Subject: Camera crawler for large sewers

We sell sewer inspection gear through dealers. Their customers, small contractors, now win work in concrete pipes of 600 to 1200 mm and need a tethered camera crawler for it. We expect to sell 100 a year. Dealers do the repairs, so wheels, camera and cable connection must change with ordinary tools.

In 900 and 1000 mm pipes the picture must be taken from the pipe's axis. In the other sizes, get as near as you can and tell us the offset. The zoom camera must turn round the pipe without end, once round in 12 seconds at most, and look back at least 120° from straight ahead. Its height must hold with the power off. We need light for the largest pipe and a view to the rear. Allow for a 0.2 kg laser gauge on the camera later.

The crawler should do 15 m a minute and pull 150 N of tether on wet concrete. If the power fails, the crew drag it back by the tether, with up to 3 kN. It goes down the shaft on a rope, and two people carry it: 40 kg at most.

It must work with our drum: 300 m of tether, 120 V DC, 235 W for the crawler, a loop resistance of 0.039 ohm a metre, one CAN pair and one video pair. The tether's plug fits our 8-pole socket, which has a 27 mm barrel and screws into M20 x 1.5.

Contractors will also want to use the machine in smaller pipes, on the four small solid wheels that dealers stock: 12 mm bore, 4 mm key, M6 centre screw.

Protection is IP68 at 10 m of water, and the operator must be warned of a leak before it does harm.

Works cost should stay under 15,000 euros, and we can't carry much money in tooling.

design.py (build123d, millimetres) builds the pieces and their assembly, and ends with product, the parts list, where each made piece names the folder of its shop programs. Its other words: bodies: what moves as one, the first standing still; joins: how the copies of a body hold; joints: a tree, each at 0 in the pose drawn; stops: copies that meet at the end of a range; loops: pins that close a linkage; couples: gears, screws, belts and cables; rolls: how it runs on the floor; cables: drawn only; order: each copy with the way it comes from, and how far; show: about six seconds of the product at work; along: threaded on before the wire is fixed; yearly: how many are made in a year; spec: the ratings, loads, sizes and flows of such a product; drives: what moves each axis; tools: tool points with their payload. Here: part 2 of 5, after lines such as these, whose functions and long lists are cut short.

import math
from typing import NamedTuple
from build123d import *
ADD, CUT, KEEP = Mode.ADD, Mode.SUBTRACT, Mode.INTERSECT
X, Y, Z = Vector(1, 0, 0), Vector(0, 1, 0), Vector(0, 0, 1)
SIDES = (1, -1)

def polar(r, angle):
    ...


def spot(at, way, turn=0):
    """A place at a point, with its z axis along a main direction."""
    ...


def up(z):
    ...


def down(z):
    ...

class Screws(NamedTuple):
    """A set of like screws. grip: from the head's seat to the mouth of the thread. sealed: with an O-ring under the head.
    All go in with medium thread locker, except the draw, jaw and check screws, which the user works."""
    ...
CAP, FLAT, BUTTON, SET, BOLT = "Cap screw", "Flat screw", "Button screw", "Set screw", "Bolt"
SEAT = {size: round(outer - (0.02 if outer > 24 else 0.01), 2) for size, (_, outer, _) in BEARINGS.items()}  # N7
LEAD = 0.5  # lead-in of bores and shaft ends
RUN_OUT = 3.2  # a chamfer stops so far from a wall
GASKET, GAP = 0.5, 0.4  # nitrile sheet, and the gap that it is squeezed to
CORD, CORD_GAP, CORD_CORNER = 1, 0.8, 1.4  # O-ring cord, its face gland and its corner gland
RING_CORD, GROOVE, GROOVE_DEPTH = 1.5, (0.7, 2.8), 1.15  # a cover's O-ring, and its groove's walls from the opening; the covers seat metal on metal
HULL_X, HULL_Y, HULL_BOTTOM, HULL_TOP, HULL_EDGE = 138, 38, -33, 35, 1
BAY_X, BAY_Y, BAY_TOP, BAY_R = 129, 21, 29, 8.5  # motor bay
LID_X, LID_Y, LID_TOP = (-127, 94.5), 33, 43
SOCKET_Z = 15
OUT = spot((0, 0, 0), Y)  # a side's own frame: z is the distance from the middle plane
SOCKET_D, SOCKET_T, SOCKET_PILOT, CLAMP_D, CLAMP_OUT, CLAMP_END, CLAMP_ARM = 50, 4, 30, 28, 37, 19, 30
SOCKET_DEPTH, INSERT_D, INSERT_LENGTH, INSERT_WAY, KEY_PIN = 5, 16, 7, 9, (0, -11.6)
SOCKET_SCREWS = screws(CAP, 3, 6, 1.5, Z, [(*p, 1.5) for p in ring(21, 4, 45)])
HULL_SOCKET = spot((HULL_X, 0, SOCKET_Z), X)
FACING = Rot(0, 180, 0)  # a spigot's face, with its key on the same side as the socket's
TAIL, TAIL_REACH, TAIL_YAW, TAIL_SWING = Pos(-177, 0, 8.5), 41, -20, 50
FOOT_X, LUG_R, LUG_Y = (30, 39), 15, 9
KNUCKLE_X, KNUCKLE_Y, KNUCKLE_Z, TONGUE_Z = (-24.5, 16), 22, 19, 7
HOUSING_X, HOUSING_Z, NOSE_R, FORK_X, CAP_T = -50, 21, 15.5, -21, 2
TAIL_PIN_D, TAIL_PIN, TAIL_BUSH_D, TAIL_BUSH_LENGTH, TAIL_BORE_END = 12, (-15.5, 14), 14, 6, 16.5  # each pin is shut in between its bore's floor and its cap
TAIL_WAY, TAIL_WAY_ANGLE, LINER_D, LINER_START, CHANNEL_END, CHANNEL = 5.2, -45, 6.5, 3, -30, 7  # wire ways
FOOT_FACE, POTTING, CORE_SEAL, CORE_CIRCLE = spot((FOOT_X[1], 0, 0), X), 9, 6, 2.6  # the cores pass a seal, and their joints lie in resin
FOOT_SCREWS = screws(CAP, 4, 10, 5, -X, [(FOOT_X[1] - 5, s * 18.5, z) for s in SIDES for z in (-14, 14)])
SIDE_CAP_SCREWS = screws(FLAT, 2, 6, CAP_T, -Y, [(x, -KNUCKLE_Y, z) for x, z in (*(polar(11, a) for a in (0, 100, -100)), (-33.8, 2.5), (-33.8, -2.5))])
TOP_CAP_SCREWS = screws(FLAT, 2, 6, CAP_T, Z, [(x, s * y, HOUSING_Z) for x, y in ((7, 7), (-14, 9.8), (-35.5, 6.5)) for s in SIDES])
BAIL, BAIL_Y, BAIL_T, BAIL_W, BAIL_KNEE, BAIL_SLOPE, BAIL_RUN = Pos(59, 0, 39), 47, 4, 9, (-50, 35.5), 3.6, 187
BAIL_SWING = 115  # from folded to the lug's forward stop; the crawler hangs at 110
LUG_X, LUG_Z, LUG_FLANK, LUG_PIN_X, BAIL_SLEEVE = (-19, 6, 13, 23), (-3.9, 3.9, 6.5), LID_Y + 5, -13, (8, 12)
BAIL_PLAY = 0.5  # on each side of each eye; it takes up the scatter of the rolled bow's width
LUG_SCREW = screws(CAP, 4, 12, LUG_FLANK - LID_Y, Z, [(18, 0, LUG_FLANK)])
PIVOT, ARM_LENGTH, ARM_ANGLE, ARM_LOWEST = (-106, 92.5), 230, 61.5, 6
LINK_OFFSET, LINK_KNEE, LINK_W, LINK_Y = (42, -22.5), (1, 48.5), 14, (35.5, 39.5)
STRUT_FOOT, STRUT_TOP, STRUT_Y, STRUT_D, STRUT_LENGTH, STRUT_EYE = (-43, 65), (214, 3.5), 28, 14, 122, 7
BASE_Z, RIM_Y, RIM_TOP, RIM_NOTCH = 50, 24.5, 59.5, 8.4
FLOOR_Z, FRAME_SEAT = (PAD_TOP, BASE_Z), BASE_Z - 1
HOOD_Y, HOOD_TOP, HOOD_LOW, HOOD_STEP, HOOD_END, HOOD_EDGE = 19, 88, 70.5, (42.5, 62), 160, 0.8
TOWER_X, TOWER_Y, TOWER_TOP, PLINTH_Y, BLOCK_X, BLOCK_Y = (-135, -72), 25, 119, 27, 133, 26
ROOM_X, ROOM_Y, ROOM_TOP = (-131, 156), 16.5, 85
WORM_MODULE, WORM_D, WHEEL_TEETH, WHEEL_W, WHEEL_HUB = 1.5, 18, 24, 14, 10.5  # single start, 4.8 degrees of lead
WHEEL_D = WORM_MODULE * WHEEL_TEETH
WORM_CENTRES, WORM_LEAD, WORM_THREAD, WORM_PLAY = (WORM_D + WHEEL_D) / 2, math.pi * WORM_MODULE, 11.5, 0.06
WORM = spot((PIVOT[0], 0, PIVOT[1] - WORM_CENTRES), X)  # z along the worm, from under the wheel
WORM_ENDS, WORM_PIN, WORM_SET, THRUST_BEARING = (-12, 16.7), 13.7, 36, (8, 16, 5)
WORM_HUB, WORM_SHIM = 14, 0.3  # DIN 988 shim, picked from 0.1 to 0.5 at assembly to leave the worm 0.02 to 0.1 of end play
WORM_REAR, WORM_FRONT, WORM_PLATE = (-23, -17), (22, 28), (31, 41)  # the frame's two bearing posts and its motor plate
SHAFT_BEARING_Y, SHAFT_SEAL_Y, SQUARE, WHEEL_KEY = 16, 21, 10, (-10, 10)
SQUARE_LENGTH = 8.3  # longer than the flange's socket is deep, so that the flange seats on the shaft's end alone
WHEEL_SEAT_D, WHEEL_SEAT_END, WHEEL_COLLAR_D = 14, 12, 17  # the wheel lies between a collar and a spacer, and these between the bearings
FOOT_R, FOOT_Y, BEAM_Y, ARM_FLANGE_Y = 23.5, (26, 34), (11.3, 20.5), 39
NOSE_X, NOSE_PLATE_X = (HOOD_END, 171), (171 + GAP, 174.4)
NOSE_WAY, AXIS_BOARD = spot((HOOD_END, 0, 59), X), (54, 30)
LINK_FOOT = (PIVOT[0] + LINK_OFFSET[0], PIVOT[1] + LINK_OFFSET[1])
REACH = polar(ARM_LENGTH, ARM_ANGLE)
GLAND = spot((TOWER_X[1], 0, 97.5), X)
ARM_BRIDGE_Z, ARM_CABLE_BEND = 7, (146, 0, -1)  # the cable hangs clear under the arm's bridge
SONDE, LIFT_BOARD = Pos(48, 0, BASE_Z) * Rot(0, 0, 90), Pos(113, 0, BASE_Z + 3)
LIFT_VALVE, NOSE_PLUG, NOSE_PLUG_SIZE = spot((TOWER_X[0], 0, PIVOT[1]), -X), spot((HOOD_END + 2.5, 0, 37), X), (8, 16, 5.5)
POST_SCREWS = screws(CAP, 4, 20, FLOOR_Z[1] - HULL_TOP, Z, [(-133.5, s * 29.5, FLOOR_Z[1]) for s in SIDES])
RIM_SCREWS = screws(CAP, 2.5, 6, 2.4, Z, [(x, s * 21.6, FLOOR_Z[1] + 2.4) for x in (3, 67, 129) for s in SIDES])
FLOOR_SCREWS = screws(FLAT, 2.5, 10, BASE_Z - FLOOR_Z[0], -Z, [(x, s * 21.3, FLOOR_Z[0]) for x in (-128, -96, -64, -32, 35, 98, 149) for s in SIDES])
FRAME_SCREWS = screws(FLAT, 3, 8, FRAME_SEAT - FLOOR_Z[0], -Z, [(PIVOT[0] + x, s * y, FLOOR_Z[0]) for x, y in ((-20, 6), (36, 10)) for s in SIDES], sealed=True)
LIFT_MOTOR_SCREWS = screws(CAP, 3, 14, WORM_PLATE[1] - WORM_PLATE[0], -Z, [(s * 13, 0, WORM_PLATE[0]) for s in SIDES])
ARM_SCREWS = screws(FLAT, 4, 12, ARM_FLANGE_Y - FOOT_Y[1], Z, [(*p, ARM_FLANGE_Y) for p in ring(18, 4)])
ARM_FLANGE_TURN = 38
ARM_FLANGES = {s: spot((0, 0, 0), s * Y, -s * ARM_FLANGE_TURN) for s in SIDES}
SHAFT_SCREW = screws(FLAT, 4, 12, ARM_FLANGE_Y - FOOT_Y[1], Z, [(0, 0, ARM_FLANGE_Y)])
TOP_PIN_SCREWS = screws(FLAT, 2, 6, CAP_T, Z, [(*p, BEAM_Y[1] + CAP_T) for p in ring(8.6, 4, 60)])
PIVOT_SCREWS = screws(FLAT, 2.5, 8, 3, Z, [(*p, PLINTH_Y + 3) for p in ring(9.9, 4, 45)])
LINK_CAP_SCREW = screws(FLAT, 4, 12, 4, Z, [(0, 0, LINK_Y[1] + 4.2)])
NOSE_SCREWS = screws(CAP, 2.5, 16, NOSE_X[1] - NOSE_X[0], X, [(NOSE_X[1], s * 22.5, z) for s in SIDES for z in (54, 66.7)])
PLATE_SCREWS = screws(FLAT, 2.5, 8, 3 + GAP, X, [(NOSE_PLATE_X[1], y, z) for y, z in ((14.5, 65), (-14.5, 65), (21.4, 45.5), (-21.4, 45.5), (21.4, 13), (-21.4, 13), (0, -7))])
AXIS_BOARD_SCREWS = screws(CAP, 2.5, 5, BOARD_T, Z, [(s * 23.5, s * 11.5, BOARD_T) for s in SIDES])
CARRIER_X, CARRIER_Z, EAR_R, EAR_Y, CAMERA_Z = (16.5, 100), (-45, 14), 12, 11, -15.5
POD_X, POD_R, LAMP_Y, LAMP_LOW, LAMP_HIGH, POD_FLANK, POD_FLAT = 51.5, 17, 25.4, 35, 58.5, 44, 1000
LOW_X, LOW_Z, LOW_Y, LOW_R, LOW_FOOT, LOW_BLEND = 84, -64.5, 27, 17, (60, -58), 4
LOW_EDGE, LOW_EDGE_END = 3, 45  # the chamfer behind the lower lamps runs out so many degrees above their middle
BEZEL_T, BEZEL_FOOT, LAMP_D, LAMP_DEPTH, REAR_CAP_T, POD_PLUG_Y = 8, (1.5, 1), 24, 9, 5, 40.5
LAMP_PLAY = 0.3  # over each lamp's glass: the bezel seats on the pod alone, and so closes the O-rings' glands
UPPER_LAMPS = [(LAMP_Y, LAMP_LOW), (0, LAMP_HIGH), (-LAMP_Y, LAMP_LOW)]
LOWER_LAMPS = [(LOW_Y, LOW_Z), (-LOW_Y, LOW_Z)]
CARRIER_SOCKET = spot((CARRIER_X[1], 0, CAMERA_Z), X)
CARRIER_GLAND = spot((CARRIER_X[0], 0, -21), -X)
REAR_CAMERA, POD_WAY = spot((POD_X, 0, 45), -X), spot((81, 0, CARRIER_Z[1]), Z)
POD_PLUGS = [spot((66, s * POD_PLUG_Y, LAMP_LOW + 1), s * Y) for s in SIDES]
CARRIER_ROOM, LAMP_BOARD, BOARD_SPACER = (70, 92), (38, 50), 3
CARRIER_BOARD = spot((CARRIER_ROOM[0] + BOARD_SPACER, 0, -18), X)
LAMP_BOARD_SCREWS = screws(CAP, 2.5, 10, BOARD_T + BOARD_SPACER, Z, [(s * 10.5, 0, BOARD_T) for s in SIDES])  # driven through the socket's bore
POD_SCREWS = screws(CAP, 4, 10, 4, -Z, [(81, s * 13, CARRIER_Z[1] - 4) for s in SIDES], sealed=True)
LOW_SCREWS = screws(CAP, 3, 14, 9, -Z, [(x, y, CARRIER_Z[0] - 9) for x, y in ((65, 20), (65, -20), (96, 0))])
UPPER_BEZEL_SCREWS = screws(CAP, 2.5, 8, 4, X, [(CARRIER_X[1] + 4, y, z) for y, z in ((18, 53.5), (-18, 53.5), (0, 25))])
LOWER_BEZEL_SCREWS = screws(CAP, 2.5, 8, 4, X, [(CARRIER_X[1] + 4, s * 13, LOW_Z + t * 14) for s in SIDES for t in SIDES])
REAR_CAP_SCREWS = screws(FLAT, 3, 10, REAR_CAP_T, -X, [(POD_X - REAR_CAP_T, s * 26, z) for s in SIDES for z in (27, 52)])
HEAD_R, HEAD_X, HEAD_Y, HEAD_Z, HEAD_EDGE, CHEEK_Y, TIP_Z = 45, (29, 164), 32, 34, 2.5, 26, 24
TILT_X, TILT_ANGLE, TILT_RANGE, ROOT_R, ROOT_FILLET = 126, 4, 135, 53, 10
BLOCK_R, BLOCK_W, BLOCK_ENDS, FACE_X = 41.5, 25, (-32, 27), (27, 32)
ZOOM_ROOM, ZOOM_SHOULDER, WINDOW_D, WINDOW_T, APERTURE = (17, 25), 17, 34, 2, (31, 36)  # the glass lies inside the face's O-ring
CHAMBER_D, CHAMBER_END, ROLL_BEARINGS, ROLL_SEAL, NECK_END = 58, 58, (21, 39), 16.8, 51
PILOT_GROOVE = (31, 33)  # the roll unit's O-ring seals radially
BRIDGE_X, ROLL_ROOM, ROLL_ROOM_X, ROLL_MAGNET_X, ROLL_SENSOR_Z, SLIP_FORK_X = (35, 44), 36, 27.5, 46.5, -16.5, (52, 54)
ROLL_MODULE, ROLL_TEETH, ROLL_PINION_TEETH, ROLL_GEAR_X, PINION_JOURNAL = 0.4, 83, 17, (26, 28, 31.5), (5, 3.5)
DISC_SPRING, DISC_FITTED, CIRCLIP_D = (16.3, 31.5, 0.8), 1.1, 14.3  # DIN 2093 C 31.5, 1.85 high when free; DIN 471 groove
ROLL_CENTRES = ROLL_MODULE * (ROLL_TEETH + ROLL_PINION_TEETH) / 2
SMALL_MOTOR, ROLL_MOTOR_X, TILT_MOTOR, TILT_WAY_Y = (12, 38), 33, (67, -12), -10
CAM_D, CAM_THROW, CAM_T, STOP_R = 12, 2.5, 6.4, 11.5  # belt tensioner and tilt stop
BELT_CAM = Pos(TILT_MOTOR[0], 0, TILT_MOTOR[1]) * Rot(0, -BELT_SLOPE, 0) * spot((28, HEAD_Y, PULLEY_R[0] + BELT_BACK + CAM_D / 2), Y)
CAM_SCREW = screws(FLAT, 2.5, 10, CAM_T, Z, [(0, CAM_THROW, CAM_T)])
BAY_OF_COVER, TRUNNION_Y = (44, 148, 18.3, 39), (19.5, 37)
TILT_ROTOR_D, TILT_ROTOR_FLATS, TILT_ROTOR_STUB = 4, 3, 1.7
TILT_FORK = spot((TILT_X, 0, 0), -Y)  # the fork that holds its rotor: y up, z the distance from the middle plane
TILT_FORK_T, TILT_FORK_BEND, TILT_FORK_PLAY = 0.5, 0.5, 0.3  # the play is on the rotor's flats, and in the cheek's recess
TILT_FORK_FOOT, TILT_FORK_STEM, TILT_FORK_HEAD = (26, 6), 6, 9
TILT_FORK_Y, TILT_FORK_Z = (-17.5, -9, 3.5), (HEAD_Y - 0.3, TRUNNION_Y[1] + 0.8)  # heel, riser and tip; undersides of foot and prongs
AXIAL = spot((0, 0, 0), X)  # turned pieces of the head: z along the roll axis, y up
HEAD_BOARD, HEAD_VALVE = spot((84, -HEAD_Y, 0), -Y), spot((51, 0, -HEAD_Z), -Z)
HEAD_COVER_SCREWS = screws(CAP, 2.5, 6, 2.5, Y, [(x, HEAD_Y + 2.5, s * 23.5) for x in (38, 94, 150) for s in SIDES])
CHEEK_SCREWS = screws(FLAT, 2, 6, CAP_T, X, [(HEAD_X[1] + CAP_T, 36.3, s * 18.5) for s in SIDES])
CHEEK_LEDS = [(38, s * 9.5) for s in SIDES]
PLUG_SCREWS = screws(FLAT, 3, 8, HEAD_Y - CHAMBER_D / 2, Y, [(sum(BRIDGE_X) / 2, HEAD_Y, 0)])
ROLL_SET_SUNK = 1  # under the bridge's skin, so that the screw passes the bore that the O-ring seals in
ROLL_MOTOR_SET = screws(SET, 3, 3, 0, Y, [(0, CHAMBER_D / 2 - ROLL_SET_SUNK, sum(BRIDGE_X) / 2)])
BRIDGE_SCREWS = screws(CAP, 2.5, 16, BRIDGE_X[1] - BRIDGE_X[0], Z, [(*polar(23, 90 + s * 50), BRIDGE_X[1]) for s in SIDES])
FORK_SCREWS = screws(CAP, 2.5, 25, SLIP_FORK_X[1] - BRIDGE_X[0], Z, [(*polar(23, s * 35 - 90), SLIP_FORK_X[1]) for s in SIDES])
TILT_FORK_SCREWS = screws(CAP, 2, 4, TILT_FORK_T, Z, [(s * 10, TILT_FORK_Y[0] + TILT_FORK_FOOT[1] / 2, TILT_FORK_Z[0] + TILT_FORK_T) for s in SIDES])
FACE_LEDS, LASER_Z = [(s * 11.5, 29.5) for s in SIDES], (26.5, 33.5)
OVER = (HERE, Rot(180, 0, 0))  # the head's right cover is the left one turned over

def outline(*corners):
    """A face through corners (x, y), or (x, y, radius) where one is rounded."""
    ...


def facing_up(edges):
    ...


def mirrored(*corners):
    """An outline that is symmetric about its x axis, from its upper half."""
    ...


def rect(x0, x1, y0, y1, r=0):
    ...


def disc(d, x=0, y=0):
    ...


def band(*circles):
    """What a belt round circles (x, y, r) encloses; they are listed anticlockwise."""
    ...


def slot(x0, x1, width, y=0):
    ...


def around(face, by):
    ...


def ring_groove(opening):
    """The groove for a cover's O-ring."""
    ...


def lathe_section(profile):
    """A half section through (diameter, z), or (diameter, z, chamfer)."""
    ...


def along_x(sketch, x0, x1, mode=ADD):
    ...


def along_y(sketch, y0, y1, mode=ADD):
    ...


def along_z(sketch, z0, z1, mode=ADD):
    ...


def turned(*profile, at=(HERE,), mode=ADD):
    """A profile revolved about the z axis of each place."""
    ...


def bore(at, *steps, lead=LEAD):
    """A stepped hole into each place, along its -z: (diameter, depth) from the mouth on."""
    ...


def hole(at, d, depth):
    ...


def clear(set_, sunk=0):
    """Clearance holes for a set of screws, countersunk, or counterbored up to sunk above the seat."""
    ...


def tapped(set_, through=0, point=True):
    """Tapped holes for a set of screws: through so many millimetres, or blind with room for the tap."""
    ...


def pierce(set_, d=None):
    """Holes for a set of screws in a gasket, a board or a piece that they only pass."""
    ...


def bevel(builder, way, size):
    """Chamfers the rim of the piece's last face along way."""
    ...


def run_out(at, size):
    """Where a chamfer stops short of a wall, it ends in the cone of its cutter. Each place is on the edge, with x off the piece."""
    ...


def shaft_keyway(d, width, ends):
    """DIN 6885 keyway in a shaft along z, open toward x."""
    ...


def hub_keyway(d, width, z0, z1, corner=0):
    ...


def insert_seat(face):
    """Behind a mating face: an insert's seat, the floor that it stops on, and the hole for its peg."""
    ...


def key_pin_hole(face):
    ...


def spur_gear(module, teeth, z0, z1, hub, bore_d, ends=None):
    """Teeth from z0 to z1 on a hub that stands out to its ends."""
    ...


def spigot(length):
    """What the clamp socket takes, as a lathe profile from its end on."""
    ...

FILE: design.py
# ================================================================ Tail and bail
def make_tail_foot():
    with BuildPart() as foot:
        along_x(rect(-24, 24, -20, 20, 5), *FOOT_X)
        along_y(outline((FOOT_X[0], -LUG_R), (FOOT_X[0], LUG_R), (-LUG_R, LUG_R, LUG_R), (-LUG_R, -LUG_R)), -LUG_Y, LUG_Y)  # the square heel holds the tail level
        bore([spot((0, s * LUG_Y, 0), s * Y) for s in SIDES], (TAIL_PIN_D - 0.03, LUG_Y))
        bore([FOOT_FACE], (18.6, CORD_GAP), (INSERT_WAY, INSERT_LENGTH + POTTING + CORE_SEAL), (7, FOOT_X[1]), lead=0)
        insert_seat(FOOT_FACE)
        key_pin_hole(FOOT_FACE)
        clear(FOOT_SCREWS, sunk=4)
    return foot.part


def side_cap_outline(play=0):
    return mirrored((-36.7 - play, 5.2 + play, 2.2), (-15, 5.2 + play, 6), (-8, 11 + play), (0, 0)).fuse(disc(28 + 2 * play)).clean()


def top_cap_outline(play=0):
    return slot(-28.5, 0, 26 + 2 * play)


def make_tail_knuckle():
    with BuildPart() as knuckle:
        along_y(mirrored((KNUCKLE_X[0], KNUCKLE_Z), (5, KNUCKLE_Z), (KNUCKLE_X[1], 9)), -KNUCKLE_Y, KNUCKLE_Y)
        along_x(mirrored((-KNUCKLE_Y, KNUCKLE_Z - 4), (4 - KNUCKLE_Y, KNUCKLE_Z), (KNUCKLE_Y - 4, KNUCKLE_Z), (KNUCKLE_Y, KNUCKLE_Z - 4)), *KNUCKLE_X, KEEP)
        along_z(mirrored((KNUCKLE_X[0], KNUCKLE_Y), (-37, KNUCKLE_Y), (-TAIL_REACH - 19, 0, 13)), -TONGUE_Z, TONGUE_Z)
        along_z(rect(-LUG_R, 30, -LUG_Y - 0.2, LUG_Y + 0.2), -KNUCKLE_Z, KNUCKLE_Z, CUT)
        for side in SIDES:  # corner reliefs
            along_z(disc(6.4, 2 - LUG_R, side * (LUG_Y - 1.8)), -KNUCKLE_Z, KNUCKLE_Z, CUT)
        bore([spot((0, CAP_T - KNUCKLE_Y, 0), -Y)], (TAIL_BUSH_D - 0.02, KNUCKLE_Y - CAP_T + TAIL_BORE_END))
        bore([spot((-TAIL_REACH, 0, s * TONGUE_Z), s * Z) for s in SIDES], (TAIL_PIN_D - 0.03, TONGUE_Z))
        along_y(side_cap_outline(0.1), -KNUCKLE_Y, CAP_T - KNUCKLE_Y, CUT)
        along_y(slot(-23, -3, 6.6), -KNUCKLE_Y, CHANNEL - KNUCKLE_Y, CUT)  # wire way
        hole([Pos(-TAIL_REACH, 0, 0) * Rot(0, 0, TAIL_WAY_ANGLE) * spot((28, 0, 0), X)], TAIL_WAY, 28)
        tapped(SIDE_CAP_SCREWS)
    return knuckle.part


def make_tail_housing():
    with BuildPart() as housing:
        along_z(mirrored((2 * NOSE_R, 0, NOSE_R), (-7, KNUCKLE_Y), (-33, KNUCKLE_Y), (HOUSING_X, 16)), -HOUSING_Z, HOUSING_Z)
        along_x(mirrored((-KNUCKLE_Y, 13), (-14, HOUSING_Z), (14, HOUSING_Z), (KNUCKLE_Y, 13)), HOUSING_X, 2 * NOSE_R, KEEP)
        along_y(mirrored((HOUSING_X, HOUSING_Z - 6), (HOUSING_X + 6, HOUSING_Z), (2 * NOSE_R, HOUSING_Z)), -KNUCKLE_Y, KNUCKLE_Y, KEEP)
        along_y(rect(FORK_X, 30, -TONGUE_Z - 0.2, TONGUE_Z + 0.2), -KNUCKLE_Y, KNUCKLE_Y, CUT)
        bore([up(HOUSING_Z - CAP_T)], (TAIL_BUSH_D - 0.02, HOUSING_Z - CAP_T + TAIL_BORE_END))
        along_z(top_cap_outline(0.1), HOUSING_Z - CAP_T, HOUSING_Z, CUT)
        along_z(slot(CHANNEL_END, -3, 6.6), HOUSING_Z - CHANNEL, HOUSING_Z, CUT)  # wire way
        hole([Pos(CHANNEL_END, 0, HOUSING_Z)], 6.6, HOUSING_Z)
        bore([spot((HOUSING_X, 0, 0), -X)], (20, 12), (18.5, 25), lead=0)  # M20 x 1.5
        tapped(TOP_CAP_SCREWS)
    return housing.part


def make_tail_pin():
    """It passes through tongue and fork; the cores enter at its open end and leave by the window in its middle."""
    with BuildPart() as pin:
        turned((0, TAIL_PIN[0]), (TAIL_PIN_D, TAIL_PIN[0], LEAD), (TAIL_PIN_D, TAIL_PIN[1], 0.3), (LINER_D, TAIL_PIN[1]), (LINER_D, -LINER_START), (0, -LINER_START))
        hole([spot((TAIL_PIN_D / 2, 0, 0), X)], TAIL_WAY, TAIL_PIN_D / 2)
    return pin.part


def make_tail_side_cap():
    with BuildPart() as cap:
        along_y(side_cap_outline(), -KNUCKLE_Y, CAP_T - KNUCKLE_Y)
        clear(SIDE_CAP_SCREWS)
    return cap.part


def make_tail_top_cap():
    with BuildPart() as cap:
        along_z(top_cap_outline(), HOUSING_Z - CAP_T, HOUSING_Z)
        clear(TOP_CAP_SCREWS)
    return cap.part


def bail_pivot():
    return Vector(BAIL_RUN, 0) - Vector(*BAIL_KNEE).rotate(Axis.Z, BAIL_SLOPE)


def bail_leg():
    """One leg, lying along x from where the bow begins."""
    pivot = bail_pivot()
    leg = Vector(BAIL_RUN, 0) - pivot
    across = Vector(leg.Y, -leg.X).normalized() * (BAIL_W / 2)
    mitre = BAIL_W / 2 * math.tan(math.atan2(leg.Y, -leg.X) / 2)
    shape = outline((0, BAIL_W / 2), (BAIL_RUN + mitre, BAIL_W / 2, 19), tuple(pivot + across)[:2], tuple(pivot - across)[:2], (BAIL_RUN - mitre, -BAIL_W / 2, 10), (0, -BAIL_W / 2))
    return shape.fuse(disc(14, pivot.X, pivot.Y)).clean() - disc(BAIL_SLEEVE[0] + 0.2, pivot.X, pivot.Y)


def make_bail():
    with BuildPart() as bail:
        along_z((disc(2 * (BAIL_Y + BAIL_T)) - disc(2 * BAIL_Y)) & rect(-60, 0, -60, 60), -BAIL_W / 2, BAIL_W / 2)
        for side in SIDES:
            along_y(bail_leg(), side * BAIL_Y, side * (BAIL_Y + BAIL_T))
    return bail.part


def bail_sweep():
    """What the bail's leg and eye pass over between the two stops."""
    folded = math.degrees(math.atan2(BAIL_KNEE[1], BAIL_KNEE[0]))
    edge = lambda angle, side: [tuple(Vector(along, side * BAIL_W / 2).rotate(Axis.Z, angle))[:2] for along in (6, 30)]
    front, rear = edge(folded - BAIL_SWING, -1), edge(folded, 1)
    return outline((front[0][0], -BAIL_W), *front, *reversed(rear), (rear[0][0], -BAIL_W))


def make_bail_lug():
    """The left lug: its heel stands high on the lid, and both of the bail's stops are cut from the solid."""
    (rear, heel, front, tongue), (bottom, low, top), face = LUG_X, LUG_Z, BAIL_Y - BAIL_PLAY
    with BuildPart() as lug:
        along_y(rect(heel, tongue, bottom, low, 1), LID_Y, LUG_FLANK)
        along_y(outline((rear, bottom, 1), (front, bottom), (front, low), (heel, top), (rear, top, 1)), LID_Y, BAIL_Y + BAIL_T)
        along_y(outline((-9, bottom), (-3, -top, 4), (3, -top, 4), (9, bottom)), HULL_Y + 0.3, face)
        along_y(bail_sweep(), face, BAIL_Y + BAIL_T, CUT)
        bore([OUT * up(face)], (BAIL_SLEEVE[0], BAIL_SLEEVE[1] - BAIL_T - 2 * BAIL_PLAY), (5.2, face - LID_Y), lead=0)
        bore([spot((LUG_PIN_X, LID_Y, 0), -Y)], (3.98, 8), (3.8, 8.8), lead=0.3)
        pierce(LUG_SCREW.at(OUT))
    return lug.part


def make_right_bail_lug():
    left = make_bail_lug()
    with BuildPart() as lug:
        mirror(left, about=Plane.XZ)
    return lug.part


# ================================================================ Lift
def base_outline():
    return mirrored((TOWER_X[0], RIM_Y), (HOOD_END, RIM_Y))


def room_outline(x1=ROOM_X[1]):
    return rect(ROOM_X[0], x1, -ROOM_Y, ROOM_Y, BAY_R)

def make_lift_housing():
    with BuildPart() as housing:
        along_y(outline((TOWER_X[1], BASE_Z), (HOOD_END, BASE_Z), (HOOD_END, HOOD_LOW), (HOOD_STEP[1], HOOD_LOW, 10), (HOOD_STEP[0], HOOD_TOP, 10), (TOWER_X[1], HOOD_TOP)), -HOOD_Y, HOOD_Y)
        chamfer(housing.edges().filter_by(lambda e: abs(e.center().Y) > HOOD_Y - 0.1 and e.center().Z > HOOD_LOW - 0.1), HOOD_EDGE)
        for wall, end, z in ((TOWER_X[1], TOWER_X[1] + RUN_OUT, HOOD_TOP), (BLOCK_X, BLOCK_X - RUN_OUT, HOOD_LOW)):
            along_y(rect(wall, end, BASE_Z, z), -HOOD_Y, HOOD_Y)
            run_out([spot((end, s * HOOD_Y, z), s * Y, -s * 90) for s in SIDES], HOOD_EDGE)
        along_z(base_outline(), BASE_Z, RIM_TOP)
        along_y(outline((TOWER_X[0], BASE_Z), (TOWER_X[1], BASE_Z), (TOWER_X[1], 107, 3), (-86, TOWER_TOP, 14), (-124, TOWER_TOP, 14), (TOWER_X[0], 108, 8)), -TOWER_Y, TOWER_Y)
        along_y(rect(LINK_FOOT[0] - 11, LINK_FOOT[0] + 11, BASE_Z, LINK_FOOT[1] + 11), -PLINTH_Y, PLINTH_Y)
        along_y(outline((LINK_FOOT[0], BASE_Z), (STRUT_FOOT[0] + 7, BASE_Z), (STRUT_FOOT[0] + 7, STRUT_FOOT[1] + 7, 7), (LINK_FOOT[0], STRUT_FOOT[1] + 7)), -RIM_Y, RIM_Y)
        along_z(rect(BLOCK_X, HOOD_END, -BLOCK_Y, BLOCK_Y), BASE_Z, HOOD_LOW)
        along_z(room_outline(), BASE_Z, HOOD_LOW - 3, CUT)  # rooms for board, motor and wheel
        along_z(room_outline(HOOD_STEP[0] - 2), BASE_Z, ROOM_TOP, CUT)
        along_z(ring_groove(room_outline()), BASE_Z, BASE_Z + GROOVE_DEPTH, CUT)
        for back, front, width, top in ((23, 29, 14, 104), (20, 20, 10, 109), (15, 15, 10, 114.5)):
            along_z(rect(PIVOT[0] - back, PIVOT[0] + front, -width, width, BAY_R), BASE_Z, top, CUT)
        for side in SIDES:
            bore([spot((PIVOT[0], side * TOWER_Y, PIVOT[1]), side * Y)], (SEAT["6801"], TOWER_Y - SHAFT_BEARING_Y), (19, TOWER_Y))
            tapped(PIVOT_SCREWS.at(spot((LINK_FOOT[0], 0, LINK_FOOT[1]), side * Y)))
            tapped(Screws(CAP, 4, 4.5, 0, [spot((STRUT_FOOT[0], side * RIM_Y, STRUT_FOOT[1]), side * Y)]), point=False)
        hole([GLAND], 12, 12)  # M12 x 1.5
        hole([NOSE_WAY], 10.1, 6)
        hole([LIFT_VALVE], 10, 8)  # M10 x 1
        pierce(RIM_SCREWS)
        for x, y, z in (seat.position for seat in RIM_SCREWS.seats):  # the heads sit in open notches of the rim
            along_y(rect(x - RIM_NOTCH / 2, x + RIM_NOTCH / 2, z, RIM_TOP + 2, 1.7), math.copysign(HOOD_Y, y), 2 * y, CUT)
        tapped(FLOOR_SCREWS)
        tapped(NOSE_SCREWS)
    return housing.part


def make_lift_floor():
    with BuildPart() as floor:
        along_z(base_outline(), *FLOOR_Z)
        along_z(mirrored((-138, 34, 3), (-127, 34, 3), (-127, RIM_Y, 4), (-120, RIM_Y)), *FLOOR_Z)
        along_z(Pos(PIVOT[0], 0) * frame_outline(0.05), FRAME_SEAT, BASE_Z, CUT)  # the pocket takes the worm's thrust
        front = PIVOT[0] + WORM_PLATE[1]
        along_z(rect(front - 10, front + 44, -7, 7, 3.2), FRAME_SEAT, BASE_Z, CUT)
        for side in SIDES:  # corner reliefs
            along_z(slot(front - 4, front, 6.4, side * 12.85), FRAME_SEAT, BASE_Z, CUT)
        pierce(POST_SCREWS)
        for seat in AXIS_BOARD_SCREWS.at(LIFT_BOARD).seats:
            along_z(disc(6, seat.position.X, seat.position.Y), FLOOR_Z[1], LIFT_BOARD.position.Z)
        tapped(AXIS_BOARD_SCREWS.at(LIFT_BOARD), point=False)
        tapped(RIM_SCREWS, through=FLOOR_Z[1] - FLOOR_Z[0])
        clear(FLOOR_SCREWS)
        clear(FRAME_SCREWS)
    return floor.part


def make_lift_post():
    with BuildPart() as post:
        turned((4.5, 0), (8, 0, 0.3), (8, FLOOR_Z[0] - HULL_TOP, 0.3), (4.5, FLOOR_Z[0] - HULL_TOP))
    return post.part


def nose_outline():
    return outline((-BLOCK_Y, SOCKET_Z - BLOCK_Y, BLOCK_Y), (BLOCK_Y, SOCKET_Z - BLOCK_Y, BLOCK_Y), (BLOCK_Y, HOOD_LOW, 1), (-BLOCK_Y, HOOD_LOW, 1))


def nose_room():
    return rect(-10, 10, 3, 65, 7)


def make_nose():
    end = HULL_SOCKET * up(SOCKET_T)
    with BuildPart() as nose:
        along_x(nose_outline(), *NOSE_X)
        length = NOSE_X[0] - end.position.X
        turned((0, 0), *spigot(length), (0, length), at=[end])
        along_x(nose_room(), NOSE_PLUG.position.X, NOSE_X[1], CUT)
        insert_seat(end * FACING)
        hole([end * FACING], INSERT_WAY, length + 3)
        key_pin_hole(end * FACING)
        bore([NOSE_WAY * down(0)], (15, CORD_GAP), (10, 3), lead=0)
        pierce(NOSE_SCREWS)
        tapped(PLATE_SCREWS)
    return nose.part


def make_nose_plate():
    with BuildPart() as plate:
        along_x(nose_outline(), *NOSE_PLATE_X)
        pierce(NOSE_SCREWS, 4.8)
        clear(PLATE_SCREWS)
    return plate.part


def make_nose_gasket():
    with BuildPart() as gasket:
        along_x(nose_outline() - nose_room(), 0, GASKET)
        pierce(NOSE_SCREWS.seen_from(Pos(NOSE_X[1], 0, 0)), 4.8)
        pierce(PLATE_SCREWS.seen_from(Pos(NOSE_X[1], 0, 0)))
    return gasket.part


def frame_outline(play=0):
    return mirrored((WORM_REAR[0] - play, 16 + play, BAY_R), (WORM_PLATE[1] + play, 16 + play))


def make_worm_frame():
    """A trough: the worm lies between its two posts, with a thrust bearing at each end."""
    floor, wall, top = FRAME_SEAT - WORM.position.Z, -4, 11
    with BuildPart() as frame:
        along_y(Rot(0, 0, 90) * frame_outline(), floor, top)
        along_x(rect(wall, top, WORM_REAR[1], WORM_FRONT[0] + 0.05), -20, 20, CUT)
        along_y(rect(-11.5, 11.5, WORM_REAR[1], WORM_FRONT[0] + 0.05, 3.2), -11, top, CUT)
        for side in SIDES:  # the way to the motor's screws
            along_x(outline((top, WORM_REAR[0]), (wall, WORM_REAR[0]), (wall, 20), (-7.5, 20, 3.2), (-7.5, WORM_PLATE[0], 3.2), (top, WORM_PLATE[0])), side * 10, side * 20, CUT)
        bore([up(WORM_PLATE[1])], (14, WORM_PLATE[1] - WORM_FRONT[1]), (9.98, WORM_PLATE[1] - WORM_REAR[0]), lead=0)
        hole([spot((0, top, WORM_SET), Y)], 5.5, top)
        pierce(LIFT_MOTOR_SCREWS)
        tapped(FRAME_SCREWS.seen_from(WORM), point=False)
    return frame.part


def worm_blank():
    """Both ends are chamfered down to the hub, so that the thread runs out blunt."""
    tip = WORM_D + 2 * WORM_MODULE
    crest = WORM_THREAD - (tip - WORM_HUB) / 2
    with BuildPart() as blank:
        turned((8, WORM_ENDS[0], 0.3), (WORM_HUB, WORM_ENDS[0]), (WORM_HUB, -WORM_THREAD), (tip, -crest), (tip, crest), (WORM_HUB, WORM_THREAD), (WORM_HUB, WORM_ENDS[1]), (8, WORM_ENDS[1], 0.3))
    return blank.part


def make_worm():
    tip, root, blank = WORM_D + 2 * WORM_MODULE, WORM_D - 2.5 * WORM_MODULE, worm_blank()
    width = lambda d: (WORM_LEAD / 2 + WORM_PLAY + (d - WORM_D) * math.tan(math.radians(20))) / 2
    groove = Plane.XZ * mirrored((root / 2, width(root)), (tip / 2 + 0.2, width(tip + 0.4)))
    with BuildPart() as worm:
        add(blank)
        turn = Solid.sweep(groove, Wire([Edge.make_helix(WORM_LEAD, WORM_LEAD, WORM_D / 2)]), is_frenet=True)
        for k in range(-3, 3):
            add(up(k * WORM_LEAD) * turn, mode=CUT)
        hole([spot((0, WORM_HUB / 2, WORM_PIN), Y)], 2.98, WORM_HUB)
    return worm.part


def make_worm_shaft():
    head, end = WORM_FRONT[1] + 0.5, WORM_PLATE[1] - 0.2
    with BuildPart() as shaft:
        turned((0, WORM_REAR[0]), (7.97, WORM_REAR[0], LEAD), (7.97, head), (13, head), (13, end, LEAD), (0, end))
        bore([up(end)], (6.02, 10.3), lead=0.3)
        hole([spot((0, 6.5, WORM_SET), Y)], 4, 6.5)
        hole([spot((0, 4, WORM_PIN), Y)], 3.02, 8)
    return shaft.part


def wheel_gap(z):
    """The gap that the worm's thread leaves as it rolls past, z from the wheel's middle plane."""
    tip, pitch = WORM_D / 2 + 1.2 * WORM_MODULE, WHEEL_D / 2
    root, flanks = WORM_CENTRES - math.sqrt(tip ** 2 - z ** 2), []

    def reach(r, angle, side):
        depth = WORM_CENTRES - r * math.cos(angle)
        half = WORM_LEAD / 4 + WORM_PLAY + (WORM_D / 2 - math.hypot(depth, z)) * math.tan(math.radians(20))
        return side * (angle + (WORM_LEAD * math.atan2(z, depth) / math.tau - r * math.sin(angle)) / pitch) + half / pitch

    for side in SIDES:
        radii = [root + (pitch + 2.2 * WORM_MODULE - root) * k / 6 for k in range(7)]
        angles = [side * max(reach(r, math.acos((root - 0.2) / r) * k / 20, side) for k in range(-20, 21)) for r in radii]
        flanks.append(Edge.make_spline([Vector(*polar(r, math.degrees(a)), z) for r, a in zip(radii, angles)], parameters=list(range(7))))
    return Wire([flanks[0], Edge.make_line(flanks[0] @ 1, flanks[1] @ 1), flanks[1], Edge.make_line(flanks[1] @ 0, flanks[0] @ 0)])


def make_worm_wheel():
    """Throated: its teeth wrap the worm and bear on lines. It is hobbed by a gear maker, like the bevel gears."""
    gap = Solid.make_loft([wheel_gap((WHEEL_W / 2 + 0.2) * k / 4) for k in range(-4, 5)])
    toward_worm = -90 - ARM_ANGLE - ARM_FLANGE_TURN
    with BuildPart() as wheel:
        along_z(disc(WHEEL_D + 3.6 * WORM_MODULE), -WHEEL_W / 2, WHEEL_W / 2)
        Torus(WORM_CENTRES, WORM_D / 2 - WORM_MODULE, mode=CUT)
        add([Rot(0, 0, toward_worm + (k - 0.25) * 360 / WHEEL_TEETH) * gap for k in range(WHEEL_TEETH)], mode=CUT)
        along_z(disc(22), -WHEEL_HUB, WHEEL_HUB)
        bore([up(WHEEL_HUB), down(-WHEEL_HUB)], (WHEEL_SEAT_D, WHEEL_HUB))
        hub_keyway(WHEEL_SEAT_D, 5, -WHEEL_HUB, WHEEL_HUB)
    return wheel.part


def make_lift_shaft():
    """It slides through the wheel by hand, up to its collar; the key carries the torque."""
    seat = WHEEL_SEAT_D - 0.02
    with BuildPart() as shaft:
        turned((0, -FOOT_Y[1]), (12, -FOOT_Y[1], LEAD), (12, -WHEEL_SEAT_END), (seat, -WHEEL_SEAT_END, LEAD), (seat, WHEEL_HUB), (WHEEL_COLLAR_D, WHEEL_HUB),
               (WHEEL_COLLAR_D, SHAFT_BEARING_Y, 0.3), (12, SHAFT_BEARING_Y), (12, FOOT_Y[1], LEAD), (0, FOOT_Y[1]))
        for side in SIDES:
            along_z(disc(14) - rect(*[s * (SQUARE - 0.04) / 2 for s in (-1, 1, -1, 1)]), side * (FOOT_Y[1] - SQUARE_LENGTH), side * FOOT_Y[1], CUT)
        shaft_keyway(WHEEL_SEAT_D, 5, WHEEL_KEY)
        tapped(SHAFT_SCREW.at(*OVER))
    return shaft.part


def make_wheel_spacer():
    """The left bearing's inner ring presses it on the hub, and the hub on the collar."""
    step, recess = WHEEL_SEAT_END + 0.5, WHEEL_SEAT_D + 0.2
    with BuildPart() as spacer:
        turned((recess, WHEEL_HUB), (WHEEL_COLLAR_D, WHEEL_HUB), (WHEEL_COLLAR_D, SHAFT_BEARING_Y, 0.3), (12.1, SHAFT_BEARING_Y), (12.1, step, 0.3), (recess, step))
    return spacer.part


def make_arm():
    """x along the arm, z toward its back."""
    with BuildPart() as arm:
        side_view = outline((0, FOOT_R), (0, 0), (20.4, -11.7), (33, 4, 14), (45, 7), (188, 7, 20), (208, -4, 15), (ARM_LENGTH - 3.7, -11.4), (ARM_LENGTH, 0), (ARM_LENGTH + 1.2, 11.94), (52, 30.5, 40))
        along_y(side_view.fuse(disc(2 * FOOT_R), disc(2 * EAR_R, ARM_LENGTH)).clean(), -FOOT_Y[1], FOOT_Y[1])
        along_z(mirrored((-30, FOOT_Y[1]), (40, FOOT_Y[1], 10), (60, BEAM_Y[1], 10), (250, BEAM_Y[1])), -30, 40, KEEP)
        along_z(mirrored((-30, FOOT_Y[0]), (39, FOOT_Y[0], 8), (60, BEAM_Y[0], 8), (172, BEAM_Y[0], 7)), -30, 40, CUT)
        along_z(rect(160, 260, -BEAM_Y[0], BEAM_Y[0]), -30, ARM_BRIDGE_Z, CUT)  # the cable passes under the bridge
        along_z(rect(ARM_LENGTH - 19, 260, -BEAM_Y[0], BEAM_Y[0], 5.5), -30, 40, CUT)
        for side in SIDES:
            face = spot((0, 0, 0), side * Y)
            bore([face * up(FOOT_Y[1])], (22, FOOT_Y[1] - FOOT_Y[0]))
            tapped(ARM_SCREWS.at(ARM_FLANGES[side]), through=FOOT_Y[1] - FOOT_Y[0])
            tapped(Screws(CAP, 4, 5, 0, [spot((STRUT_TOP[0], side * BEAM_Y[1], STRUT_TOP[1]), side * Y)]), point=False)
        bore([spot((ARM_LENGTH, -BEAM_Y[1], 0), -Y)], (8, 2 * BEAM_Y[1] - 2))
        tapped(TOP_PIN_SCREWS.at(spot((ARM_LENGTH, 0, 0), -Y)))
    return arm.part


def make_arm_flange():
    with BuildPart() as flange:
        turned((0, FOOT_Y[0]), (21.96, FOOT_Y[0], LEAD), (21.96, FOOT_Y[1]), (2 * FOOT_R, FOOT_Y[1]), (2 * FOOT_R, ARM_FLANGE_Y, LEAD), (0, ARM_FLANGE_Y))
        along_z(rect(*[s * SQUARE / 2 for s in (-1, 1, -1, 1)], 1.7), FOOT_Y[0], FOOT_Y[1], CUT)
        clear(ARM_SCREWS)
        clear(SHAFT_SCREW)
    return flange.part


def make_top_pin():
    with BuildPart() as pin:
        turned((0, 3 - BEAM_Y[1]), (7.98, 3 - BEAM_Y[1], LEAD), (7.98, BEAM_Y[1]), (23, BEAM_Y[1]), (23, BEAM_Y[1] + CAP_T, 0.3), (0, BEAM_Y[1] + CAP_T))
        clear(TOP_PIN_SCREWS)
    return pin.part


def make_link():
    knee, top = Vector(*LINK_KNEE), Vector(*REACH)
    normals = [Vector(-v.Y, v.X).normalized() * (LINK_W / 2) for v in (knee, top - knee)]
    mitre = (normals[0] + normals[1]) / (1 + normals[0].dot(normals[1]) / (LINK_W / 2) ** 2)
    corners = [(normals[0], 0), (knee + mitre, 16), (top + normals[1], 0), (top - normals[1], 0), (knee - mitre, 4), (-normals[0], 0)]
    with BuildPart() as link:
        along_z(outline(*[(p.X, p.Y, r) for p, r in corners]).fuse(disc(LINK_W + 1), disc(LINK_W + 1, *REACH)).clean(), 0, LINK_Y[1] - LINK_Y[0])
        hole([Pos(*p, LINK_Y[1] - LINK_Y[0]) for p in ((0, 0), REACH)], 9, LINK_Y[1] - LINK_Y[0])
    return link.part


def make_link_pivot():
    with BuildPart() as pivot:
        along_z(rect(-10, 10, -10, 10, 3), PLINTH_Y, PLINTH_Y + 3)
        turned((0, PLINTH_Y + 3), (11, PLINTH_Y + 3), (11, LINK_Y[0] - 0.1), (6.96, LINK_Y[0] - 0.1), (6.96, LINK_Y[1] + 0.2, 0.3), (0, LINK_Y[1] + 0.2))
        clear(PIVOT_SCREWS)
        tapped(LINK_CAP_SCREW)
    return pivot.part


def make_link_cap():
    with BuildPart() as cap:
        turned((0, LINK_Y[1] + 0.2), (14, LINK_Y[1] + 0.2), (14, LINK_Y[1] + 4.2, 0.8), (0, LINK_Y[1] + 4.2))
        clear(LINK_CAP_SCREW)
    return cap.part


# ================================================================ Carrier and lamps
def carrier_room():
    return rect(*CARRIER_ROOM, -22, 22, 6.5)


def make_carrier():
    with BuildPart() as carrier:
        along_y(rect(*CARRIER_X, *CARRIER_Z), -PLINTH_Y, PLINTH_Y)
        along_y(outline((-EAR_R, -EAR_R, EAR_R), (CARRIER_X[0], -EAR_R), (CARRIER_X[0], EAR_R), (-EAR_R, EAR_R, EAR_R)), -EAR_Y, EAR_Y)
        bore([spot((0, s * EAR_Y, 0), s * Y) for s in SIDES], (9.98, EAR_Y))
        bore([CARRIER_SOCKET], (SOCKET_PILOT, CARRIER_X[1] - CARRIER_ROOM[1]), lead=CORD_CORNER)
        along_z(carrier_room(), CARRIER_Z[0], CARRIER_Z[1] - POD_SCREWS.grip, CUT)
        bore([CARRIER_GLAND], (10, 8), (9, CARRIER_ROOM[0] - CARRIER_X[0]), lead=0)  # M10 x 1
        tapped(LAMP_BOARD_SCREWS.at(CARRIER_BOARD))
        bore([POD_WAY], (14, CORD_GAP), (9, POD_SCREWS.grip), lead=0)
        pierce(POD_SCREWS)
        tapped(SOCKET_SCREWS.at(CARRIER_SOCKET))
        tapped(LOW_SCREWS)
        tapped(PIVOT_SCREWS.at(*[spot((LINK_OFFSET[0], 0, LINK_OFFSET[1]), s * Y) for s in SIDES]))
    return carrier.part


def pod_outline(r, flank_r):
    """Three corners of radius r round the lamps; the two flanks between them are arcs of flank_r."""
    low, high = Vector(LAMP_Y, LAMP_LOW), Vector(0, LAMP_HIGH)
    chord = high - low
    normal, spread = math.degrees(math.atan2(-chord.X, chord.Y)), lambda radius: math.degrees(math.asin(chord.length / 2 / radius))
    own, widest = spread(flank_r - r), spread(POD_FLANK - POD_R)
    flank_centre = low - Vector(*polar(flank_r - r, normal - own))
    facing = lambda a: Vector(*polar(r, a)) + (low if a < normal - own else high if a > normal + own else flank_centre + Vector(*polar(flank_r - r, a)))
    arc = lambda a, b: [facing(t) for t in (a, (a + b) / 2, b)]
    breaks = (-90, normal - widest, normal - spread(POD_FLAT - POD_R), normal + spread(POD_FLAT - POD_R), normal + widest)
    right = [arc(*pair) for pair in zip(breaks, breaks[1:])]
    left = [[Vector(-p.X, p.Y) for p in reversed(points)] for points in reversed(right)]
    arcs = [Edge.make_three_point_arc(*points) for points in (*right, arc(breaks[-1], 180 - breaks[-1]), *left)]
    return Face(Wire([*arcs, Edge.make_line(left[-1][-1], right[0][0])]))


def lamp_places(lamps):
    return [spot((CARRIER_X[1], *p), X) for p in lamps]


def make_upper_pod():
    with BuildPart() as pod:
        loft([Plane.YZ.offset(POD_X) * pod_outline(POD_R, POD_FLANK), Plane.YZ.offset(CARRIER_X[1]) * pod_outline(POD_R, POD_FLAT)], ruled=True)
        along_x(rect(-25, 25, CARRIER_Z[1], LAMP_LOW), POD_X, CARRIER_X[1])
        for plug in POD_PLUGS:
            add(plug * Solid.extrude(rect(-10, 10, -11, 11, 3.5), 5 * Z), mode=CUT)
        hole(POD_PLUGS, 10, POD_PLUG_Y)  # M10 x 1
        bore(lamp_places(UPPER_LAMPS), (LAMP_D + 0.1, LAMP_DEPTH), (20, LAMP_DEPTH + 9), lead=CORD_CORNER)
        bore([REAR_CAMERA], (46, CORD_GAP), (42, 37), lead=0)
        hole([POD_WAY * down(0)], 9, 14)
        tapped(POD_SCREWS)
        tapped(UPPER_BEZEL_SCREWS)
        tapped(REAR_CAP_SCREWS)
    return pod.part


def bezel(builder, sketch, lamps, set_):
    along_x(sketch, CARRIER_X[1], CARRIER_X[1] + BEZEL_FOOT[0])
    along_x(around(sketch, -BEZEL_FOOT[1]), CARRIER_X[1], CARRIER_X[1] + BEZEL_T)
    bevel(builder, X, 1.5)
    bore([place * down(0) for place in lamp_places(lamps)], (LAMP_D + 0.1, BEZEL_T - 2.5 + LAMP_PLAY), (21.5, BEZEL_T), lead=0)
    clear(set_, sunk=BEZEL_T - set_.grip)


def make_upper_bezel():
    with BuildPart() as plate:
        bezel(plate, band(*[(*p, POD_R - 0.3) for p in UPPER_LAMPS]), UPPER_LAMPS, UPPER_BEZEL_SCREWS)
    return plate.part


def make_lower_bezel():
    with BuildPart() as plate:
        bezel(plate, slot(-LOW_Y, LOW_Y, 2 * LOW_R, LOW_Z), LOWER_LAMPS, LOWER_BEZEL_SCREWS)
    return plate.part


def make_rear_cap():
    with BuildPart() as cap:
        along_x(pod_outline(POD_R - 1, POD_FLANK - 1), POD_X - REAR_CAP_T, POD_X)
        bevel(cap, -X, 1)
        bore([REAR_CAMERA * up(REAR_CAP_T)], (24, REAR_CAP_T))
        clear(REAR_CAP_SCREWS)
    return cap.part


def low_foot():
    return rect(LOW_FOOT[0], CARRIER_X[1], -PLINTH_Y, PLINTH_Y)


def make_lower_pod():
    top = CARRIER_Z[0] - GAP
    with BuildPart() as pod:
        along_z(low_foot(), LOW_FOOT[1], top)
        along_x(band((-LOW_Y, LOW_Z, LOW_R), (LOW_Y, LOW_Z, LOW_R), (PLINTH_Y, top - 1, 1), (-PLINTH_Y, top - 1, 1)), LOW_X, CARRIER_X[1])
        along_y(outline((LOW_X - 2 * LOW_BLEND, top), (LOW_X - 2 * LOW_BLEND, LOW_FOOT[1]), (LOW_X, LOW_FOOT[1], LOW_BLEND), (LOW_X, LOW_Z), (CARRIER_X[1], top)), -PLINTH_Y, PLINTH_Y)
        edge = [(-LOW_EDGE, 0), (1, 0), (1, -LOW_EDGE - 1)]
        along_y(outline(*[(LOW_X - z, LOW_Z - LOW_R - out) for out, z in edge]), -LOW_Y, LOW_Y, CUT)
        for side, start in zip(SIDES, (-LOW_EDGE_END, 90)):
            back = spot((LOW_X, side * LOW_Y, LOW_Z), -X)
            add(back * Rot(0, 0, start) * revolve(lathe_section([(2 * (LOW_R + out), z) for out, z in edge]), Axis.Z, 90 + LOW_EDGE_END, mode=Mode.PRIVATE), mode=CUT)
            run_out([back * Rot(0, 0, 90 - side * (90 + LOW_EDGE_END)) * Pos(LOW_R, 0)], LOW_EDGE)
        bore(lamp_places(LOWER_LAMPS), (LAMP_D + 0.1, LAMP_DEPTH), (20, LAMP_DEPTH + 5), lead=CORD_CORNER)
        hole([Pos(88.5, s * 17.5, top) for s in SIDES], 5.2, top - LOW_Z + 2)
        clear(LOW_SCREWS, sunk=30)
        tapped(LOWER_BEZEL_SCREWS)
    return pod.part


def make_pod_gasket():
    with BuildPart() as gasket:
        along_z(low_foot() - carrier_room(), 0, GASKET)
        pierce(LOW_SCREWS.seen_from(up(CARRIER_Z[0])))
    return gasket.part


# ================================================================ Camera head
def make_neck():
    clip = BRIDGE_X[1]
    with BuildPart() as neck:
        turned(*spigot(16), (18, 16), (18, ROLL_BEARINGS[0], 0.3), (15, ROLL_BEARINGS[0]), (15, clip), (CIRCLIP_D, clip), (CIRCLIP_D, clip + 1.1), (15, clip + 1.1),
               (15, NECK_END, LEAD), (8.5, NECK_END), (8.5, 0))
        insert_seat(FACING)
        key_pin_hole(FACING)
    return neck.part

def make_roll_housing():
    seat, pilot, root, front = SEAT["6802"], CHAMBER_D - 0.05, CHAMBER_D - 2 * GROOVE_DEPTH, BRIDGE_X[0]
    with BuildPart() as housing:
        turned((seat, 16.5, LEAD), (36, 16.5, LEAD), (36, 21), (63, 21, 1), (63, HEAD_X[0]), (pilot, HEAD_X[0]),
               (pilot, PILOT_GROOVE[0]), (root, PILOT_GROOVE[0]), (root, PILOT_GROOVE[1]), (pilot, PILOT_GROOVE[1]), (pilot, front, LEAD), (ROLL_ROOM, front, LEAD), (ROLL_ROOM, ROLL_ROOM_X),
               (21.5, ROLL_ROOM_X), (21.5, ROLL_BEARINGS[0] + 5), (seat, ROLL_BEARINGS[0] + 5))
        bore([Pos(0, ROLL_CENTRES, front)], (SMALL_MOTOR[0] + 0.05, front - ROLL_MOTOR_X), (9.05, front - ROLL_ROOM_X), (6.98, front - ROLL_ROOM_X + 3), (6.8, front - ROLL_ROOM_X + 4), lead=0)
        tapped(BRIDGE_SCREWS)
        tapped(FORK_SCREWS)
    return housing.part


def make_roll_bridge():
    """It carries the neck's front bearing and the roll motor, and shuts the gears off from the leads."""
    seat, pilot, (rear, front) = SEAT["6802"], CHAMBER_D - 0.05, BRIDGE_X
    with BuildPart() as bridge:
        turned((21.5, ROLL_MOTOR_X), (ROLL_ROOM - 0.04, ROLL_MOTOR_X, LEAD), (ROLL_ROOM - 0.04, rear), (pilot, rear), (pilot, front, LEAD), (seat, front, LEAD), (seat, ROLL_BEARINGS[1]), (21.5, ROLL_BEARINGS[1]))
        bore([Pos(0, ROLL_CENTRES, front)], (SMALL_MOTOR[0] + 0.1, front - ROLL_MOTOR_X), lead=0.3)
        hole([seat * up(ROLL_SET_SUNK) for seat in ROLL_MOTOR_SET.seats], 3, 4)
        pierce(BRIDGE_SCREWS)
        pierce(FORK_SCREWS)
        tapped(PLUG_SCREWS.at(*OVER).seen_from(AXIAL))
    return bridge.part


def make_roll_gear():
    """A slip clutch: the disc spring clamps it on the neck with 690 N, and it gives at 1.4 N m."""
    with BuildPart() as gear:
        spur_gear(ROLL_MODULE, ROLL_TEETH, *ROLL_GEAR_X[1:], 17.8, 15.04, ends=ROLL_GEAR_X[::2])
    return gear.part


def make_roll_spacer():
    seat = ROLL_GEAR_X[2] + DISC_FITTED
    with BuildPart() as spacer:
        turned((15.1, seat - 0.6), (DISC_SPRING[0] - 0.1, seat - 0.6), (DISC_SPRING[0] - 0.1, seat), (18.5, seat), (18.5, ROLL_BEARINGS[1], 0.3), (15.1, ROLL_BEARINGS[1]))
    return spacer.part


def make_slip_ring_fork():
    """It turns the slip ring's rotor by its flat."""
    feet = sorted((seat.position.X, seat.position.Y, 3.2) for seat in FORK_SCREWS.seats)
    with BuildPart() as fork:
        along_z(band((0, 0, 5), *feet) - d_section(4.3), *SLIP_FORK_X)
        pierce(FORK_SCREWS)
    return fork.part


def tilt_fork_outline(heel=TILT_FORK_Y[0]):
    """The slot is open, so that the fork goes on past the rotor's leads."""
    foot, stem, head, gap = TILT_FORK_FOOT[0] / 2, TILT_FORK_STEM / 2, TILT_FORK_HEAD / 2, (TILT_ROTOR_FLATS + TILT_FORK_PLAY) / 2
    toe, floor, tip = heel + TILT_FORK_FOOT[1], -TILT_ROTOR_D / 2 - 1, TILT_FORK_Y[2]
    half = [(foot, heel, 2), (foot, toe, 2), (stem, toe, 0.5), (stem, floor - 3.5, 2), (head, floor - 1, 2), (head, tip, 1), (gap, tip, 1), (gap, floor, 0.5)]
    return outline(*half, *[(-x, y, r) for x, y, r in reversed(half)])


def make_tilt_slip_ring_fork():
    """It reaches over the tilt magnet and holds the slip ring's rotor still by its two flats."""
    (heel, riser, tip), (foot, prongs), t, r = TILT_FORK_Y, TILT_FORK_Z, TILT_FORK_T, TILT_FORK_BEND
    section = outline((heel, foot), (riser, foot, r + t), (riser, prongs, r), (tip, prongs), (tip, prongs + t), (riser - t, prongs + t, r + t), (riser - t, foot + t, r), (heel, foot + t))
    with BuildPart() as fork:
        along_x(section, -TILT_FORK_FOOT[0] / 2, TILT_FORK_FOOT[0] / 2)
        along_z(tilt_fork_outline(), foot, prongs + t, KEEP)
        pierce(TILT_FORK_SCREWS)
    return fork.part


def tilt_fork_recess():
    """It locates the fork's foot, and clears its bend."""
    (heel, riser, _), foot, relief = TILT_FORK_Y, TILT_FORK_FOOT[0] / 2, TILT_FORK_STEM / 2 + 2
    return around(rect(-foot, foot, heel, heel + TILT_FORK_FOOT[1], 2), TILT_FORK_PLAY / 2).fuse(rect(-relief, relief, heel, riser, 2)).clean()


def cheek_outline():
    return mirrored((HEAD_X[0], HEAD_Z), (HEAD_X[1] - (HEAD_Z - TIP_Z), HEAD_Z), (HEAD_X[1], TIP_Z))


def stop_groove():
    """The tilt wheel's pin runs in it, so that a hand can't turn the block past its range."""
    half, end = 1.7, TILT_RANGE + 2
    edges = [Edge.make_three_point_arc(*[polar(STOP_R + s * half, a) for a in (-end, 0, end)]) for s in SIDES]
    for s in SIDES:
        edges.append(Edge.make_three_point_arc(*[Vector(*polar(STOP_R, s * end)) + Vector(*polar(half, s * (end + a))) for a in (0, 90, 180)]))
    return facing_up(edges)


def board_relief():
    """Air under the axis board, which rests only on the two bare corners round its screws."""
    x, y, screw = AXIS_BOARD[0] / 2 + 1, AXIS_BOARD[1] / 2 + 1, AXIS_BOARD_SCREWS.seats[0].position
    half = [(x, -y), (x, screw.Y - 2.5), (screw.X - 2.5, screw.Y - 2.5), (screw.X - 2.5, y)]
    return outline(*[(s * a, s * b, 2) for s in SIDES for a, b in half])


def make_head_housing():
    with BuildPart() as housing:
        along_y(cheek_outline(), -HEAD_Y, HEAD_Y)
        chamfer(housing.edges().filter_by(Axis.X).filter_by(lambda e: abs(e.center().Z) > HEAD_Z - 0.1), 2.6)
        along_y(rect(TILT_X, 180, -40, 40), -CHEEK_Y, CHEEK_Y, CUT)
        root = Pos(TILT_X, 0) * outline((0, -CHEEK_Y), (ROOT_R, -CHEEK_Y, ROOT_FILLET), (ROOT_R, CHEEK_Y, ROOT_FILLET), (0, CHEEK_Y))
        revolve(root, Axis((TILT_X, 0, 0), Y), mode=CUT)
        bore([spot((HEAD_X[0], 0, 0), -X)], (CHAMBER_D, CHAMBER_END - HEAD_X[0]), lead=1)  # seats and wire ways
        along_x(slot(-18, 0, 10.6), CHAMBER_END, CHAMBER_END + 3.5, CUT)
        hole([spot((CHAMBER_END, 0, ROLL_CENTRES), -X)], 17, ROLL_MOTOR_X + SMALL_MOTOR[1] + 1.5 - CHAMBER_END)
        hole([HEAD_VALVE], 10, 8)  # M10 x 1
        extrude(HEAD_BOARD * board_relief(), -1.5, mode=CUT)
        bore([spot((TILT_X, s * HEAD_Y, 0), s * Y) for s in SIDES], (SEAT["6700"], 4), (11.7, 5.2), (10.4, HEAD_Y - CHEEK_Y), lead=0.3)
        bore([spot((TILT_MOTOR[0], HEAD_Y, TILT_MOTOR[1]), Y)], (SMALL_MOTOR[0] + 0.1, SMALL_MOTOR[1]), (9, SMALL_MOTOR[1] + 9))
        hole([spot((CHAMBER_END, 16, TILT_MOTOR[1]), -X)], 3, 5)
        hole([spot((CHAMBER_END, TILT_WAY_Y, TILT_MOTOR[1]), -X)], 7, 9)
        hole([spot((50, s * HEAD_Y, 0), s * Y) for s in SIDES], 9, 5)
        along_y(Pos(TILT_X, 0) * stop_groove(), HEAD_Y - 2.5, HEAD_Y, CUT)
        along_y(Pos(TILT_X, 0) * tilt_fork_recess(), -HEAD_Y, -TILT_FORK_Z[0], CUT)
        for seat in HEAD_COVER_SCREWS.at(*OVER).seats:
            in_cheek = seat.position.X > TILT_X - ROOT_R
            tapped(HEAD_COVER_SCREWS._replace(seats=[seat]), through=HEAD_Y - CHEEK_Y + 0.5 if in_cheek else 0)
        for set_ in (AXIS_BOARD_SCREWS.at(HEAD_BOARD), CAM_SCREW.at(BELT_CAM), TILT_FORK_SCREWS.at(TILT_FORK)):  # blind, since they lie inside the O-rings
            tapped(set_, point=False)
        clear(PLUG_SCREWS.at(*OVER))
    return housing.part


def cover_bay(rear=BAY_OF_COVER[0]):
    return rect(rear, BAY_OF_COVER[1], -BAY_OF_COVER[2], BAY_OF_COVER[2], 6.5)


def cover_opening():
    """What the cover's O-ring goes round: the bay, and the screw of the roll unit."""
    return cover_bay(BRIDGE_X[0])


def make_head_cover():
    with BuildPart() as cover:
        along_x(disc(2 * HEAD_R) & rect(HEAD_Y, HEAD_R, -30.6, 30.6), *HEAD_X)
        along_y(cheek_outline(), HEAD_Y, HEAD_R + 1, KEEP)
        turned((2 * (HEAD_R - HEAD_EDGE), HEAD_X[0]), (2 * HEAD_R + 2, HEAD_X[0]), (2 * HEAD_R + 2, HEAD_X[0] + HEAD_EDGE + 1), at=[AXIAL * Rot(0, 0, 180)], mode=CUT)
        along_y(cover_bay(), HEAD_Y, BAY_OF_COVER[3], CUT)
        along_y(ring_groove(cover_opening()), HEAD_Y, HEAD_Y + GROOVE_DEPTH, CUT)
        along_y(slot(TILT_X - 11, TILT_X, 10.6), HEAD_Y, HEAD_R - 2, CUT)  # room for the leads out of the tilt slip ring
        depth = HEAD_X[1] - BAY_OF_COVER[1] + 1
        turned((0, 0), (5.2, 0), (5.2, -depth), (0, -depth - 1.56), at=[spot((HEAD_X[1], *p), X) for p in CHEEK_LEDS], mode=CUT)
        clear(HEAD_COVER_SCREWS, sunk=8)
        tapped(CHEEK_SCREWS)
    return cover.part


def make_cheek_plate():
    with BuildPart() as plate:
        along_x(disc(2 * HEAD_R - 1) & rect(29, HEAD_R, -TIP_Z, TIP_Z), HEAD_X[1], HEAD_X[1] + CAP_T)
        hole([spot((HEAD_X[1] + CAP_T, *p), X) for p in CHEEK_LEDS], 4.4, CAP_T)
        clear(CHEEK_SCREWS)
    return plate.part


def block_outline():
    return disc(2 * BLOCK_R) & rect(-BLOCK_W, BLOCK_W, -BLOCK_R - 1, BLOCK_R + 1)


def face_opening():
    """What the face plate's O-ring goes round: window, LEDs and laser window."""
    (y, z), top = ZOOM_ROOM, LASER_Z[1] + 3.5
    return outline((-y, -z, 6.5), (y, -z, 6.5), (y, top, 11), (-y, top, 11))
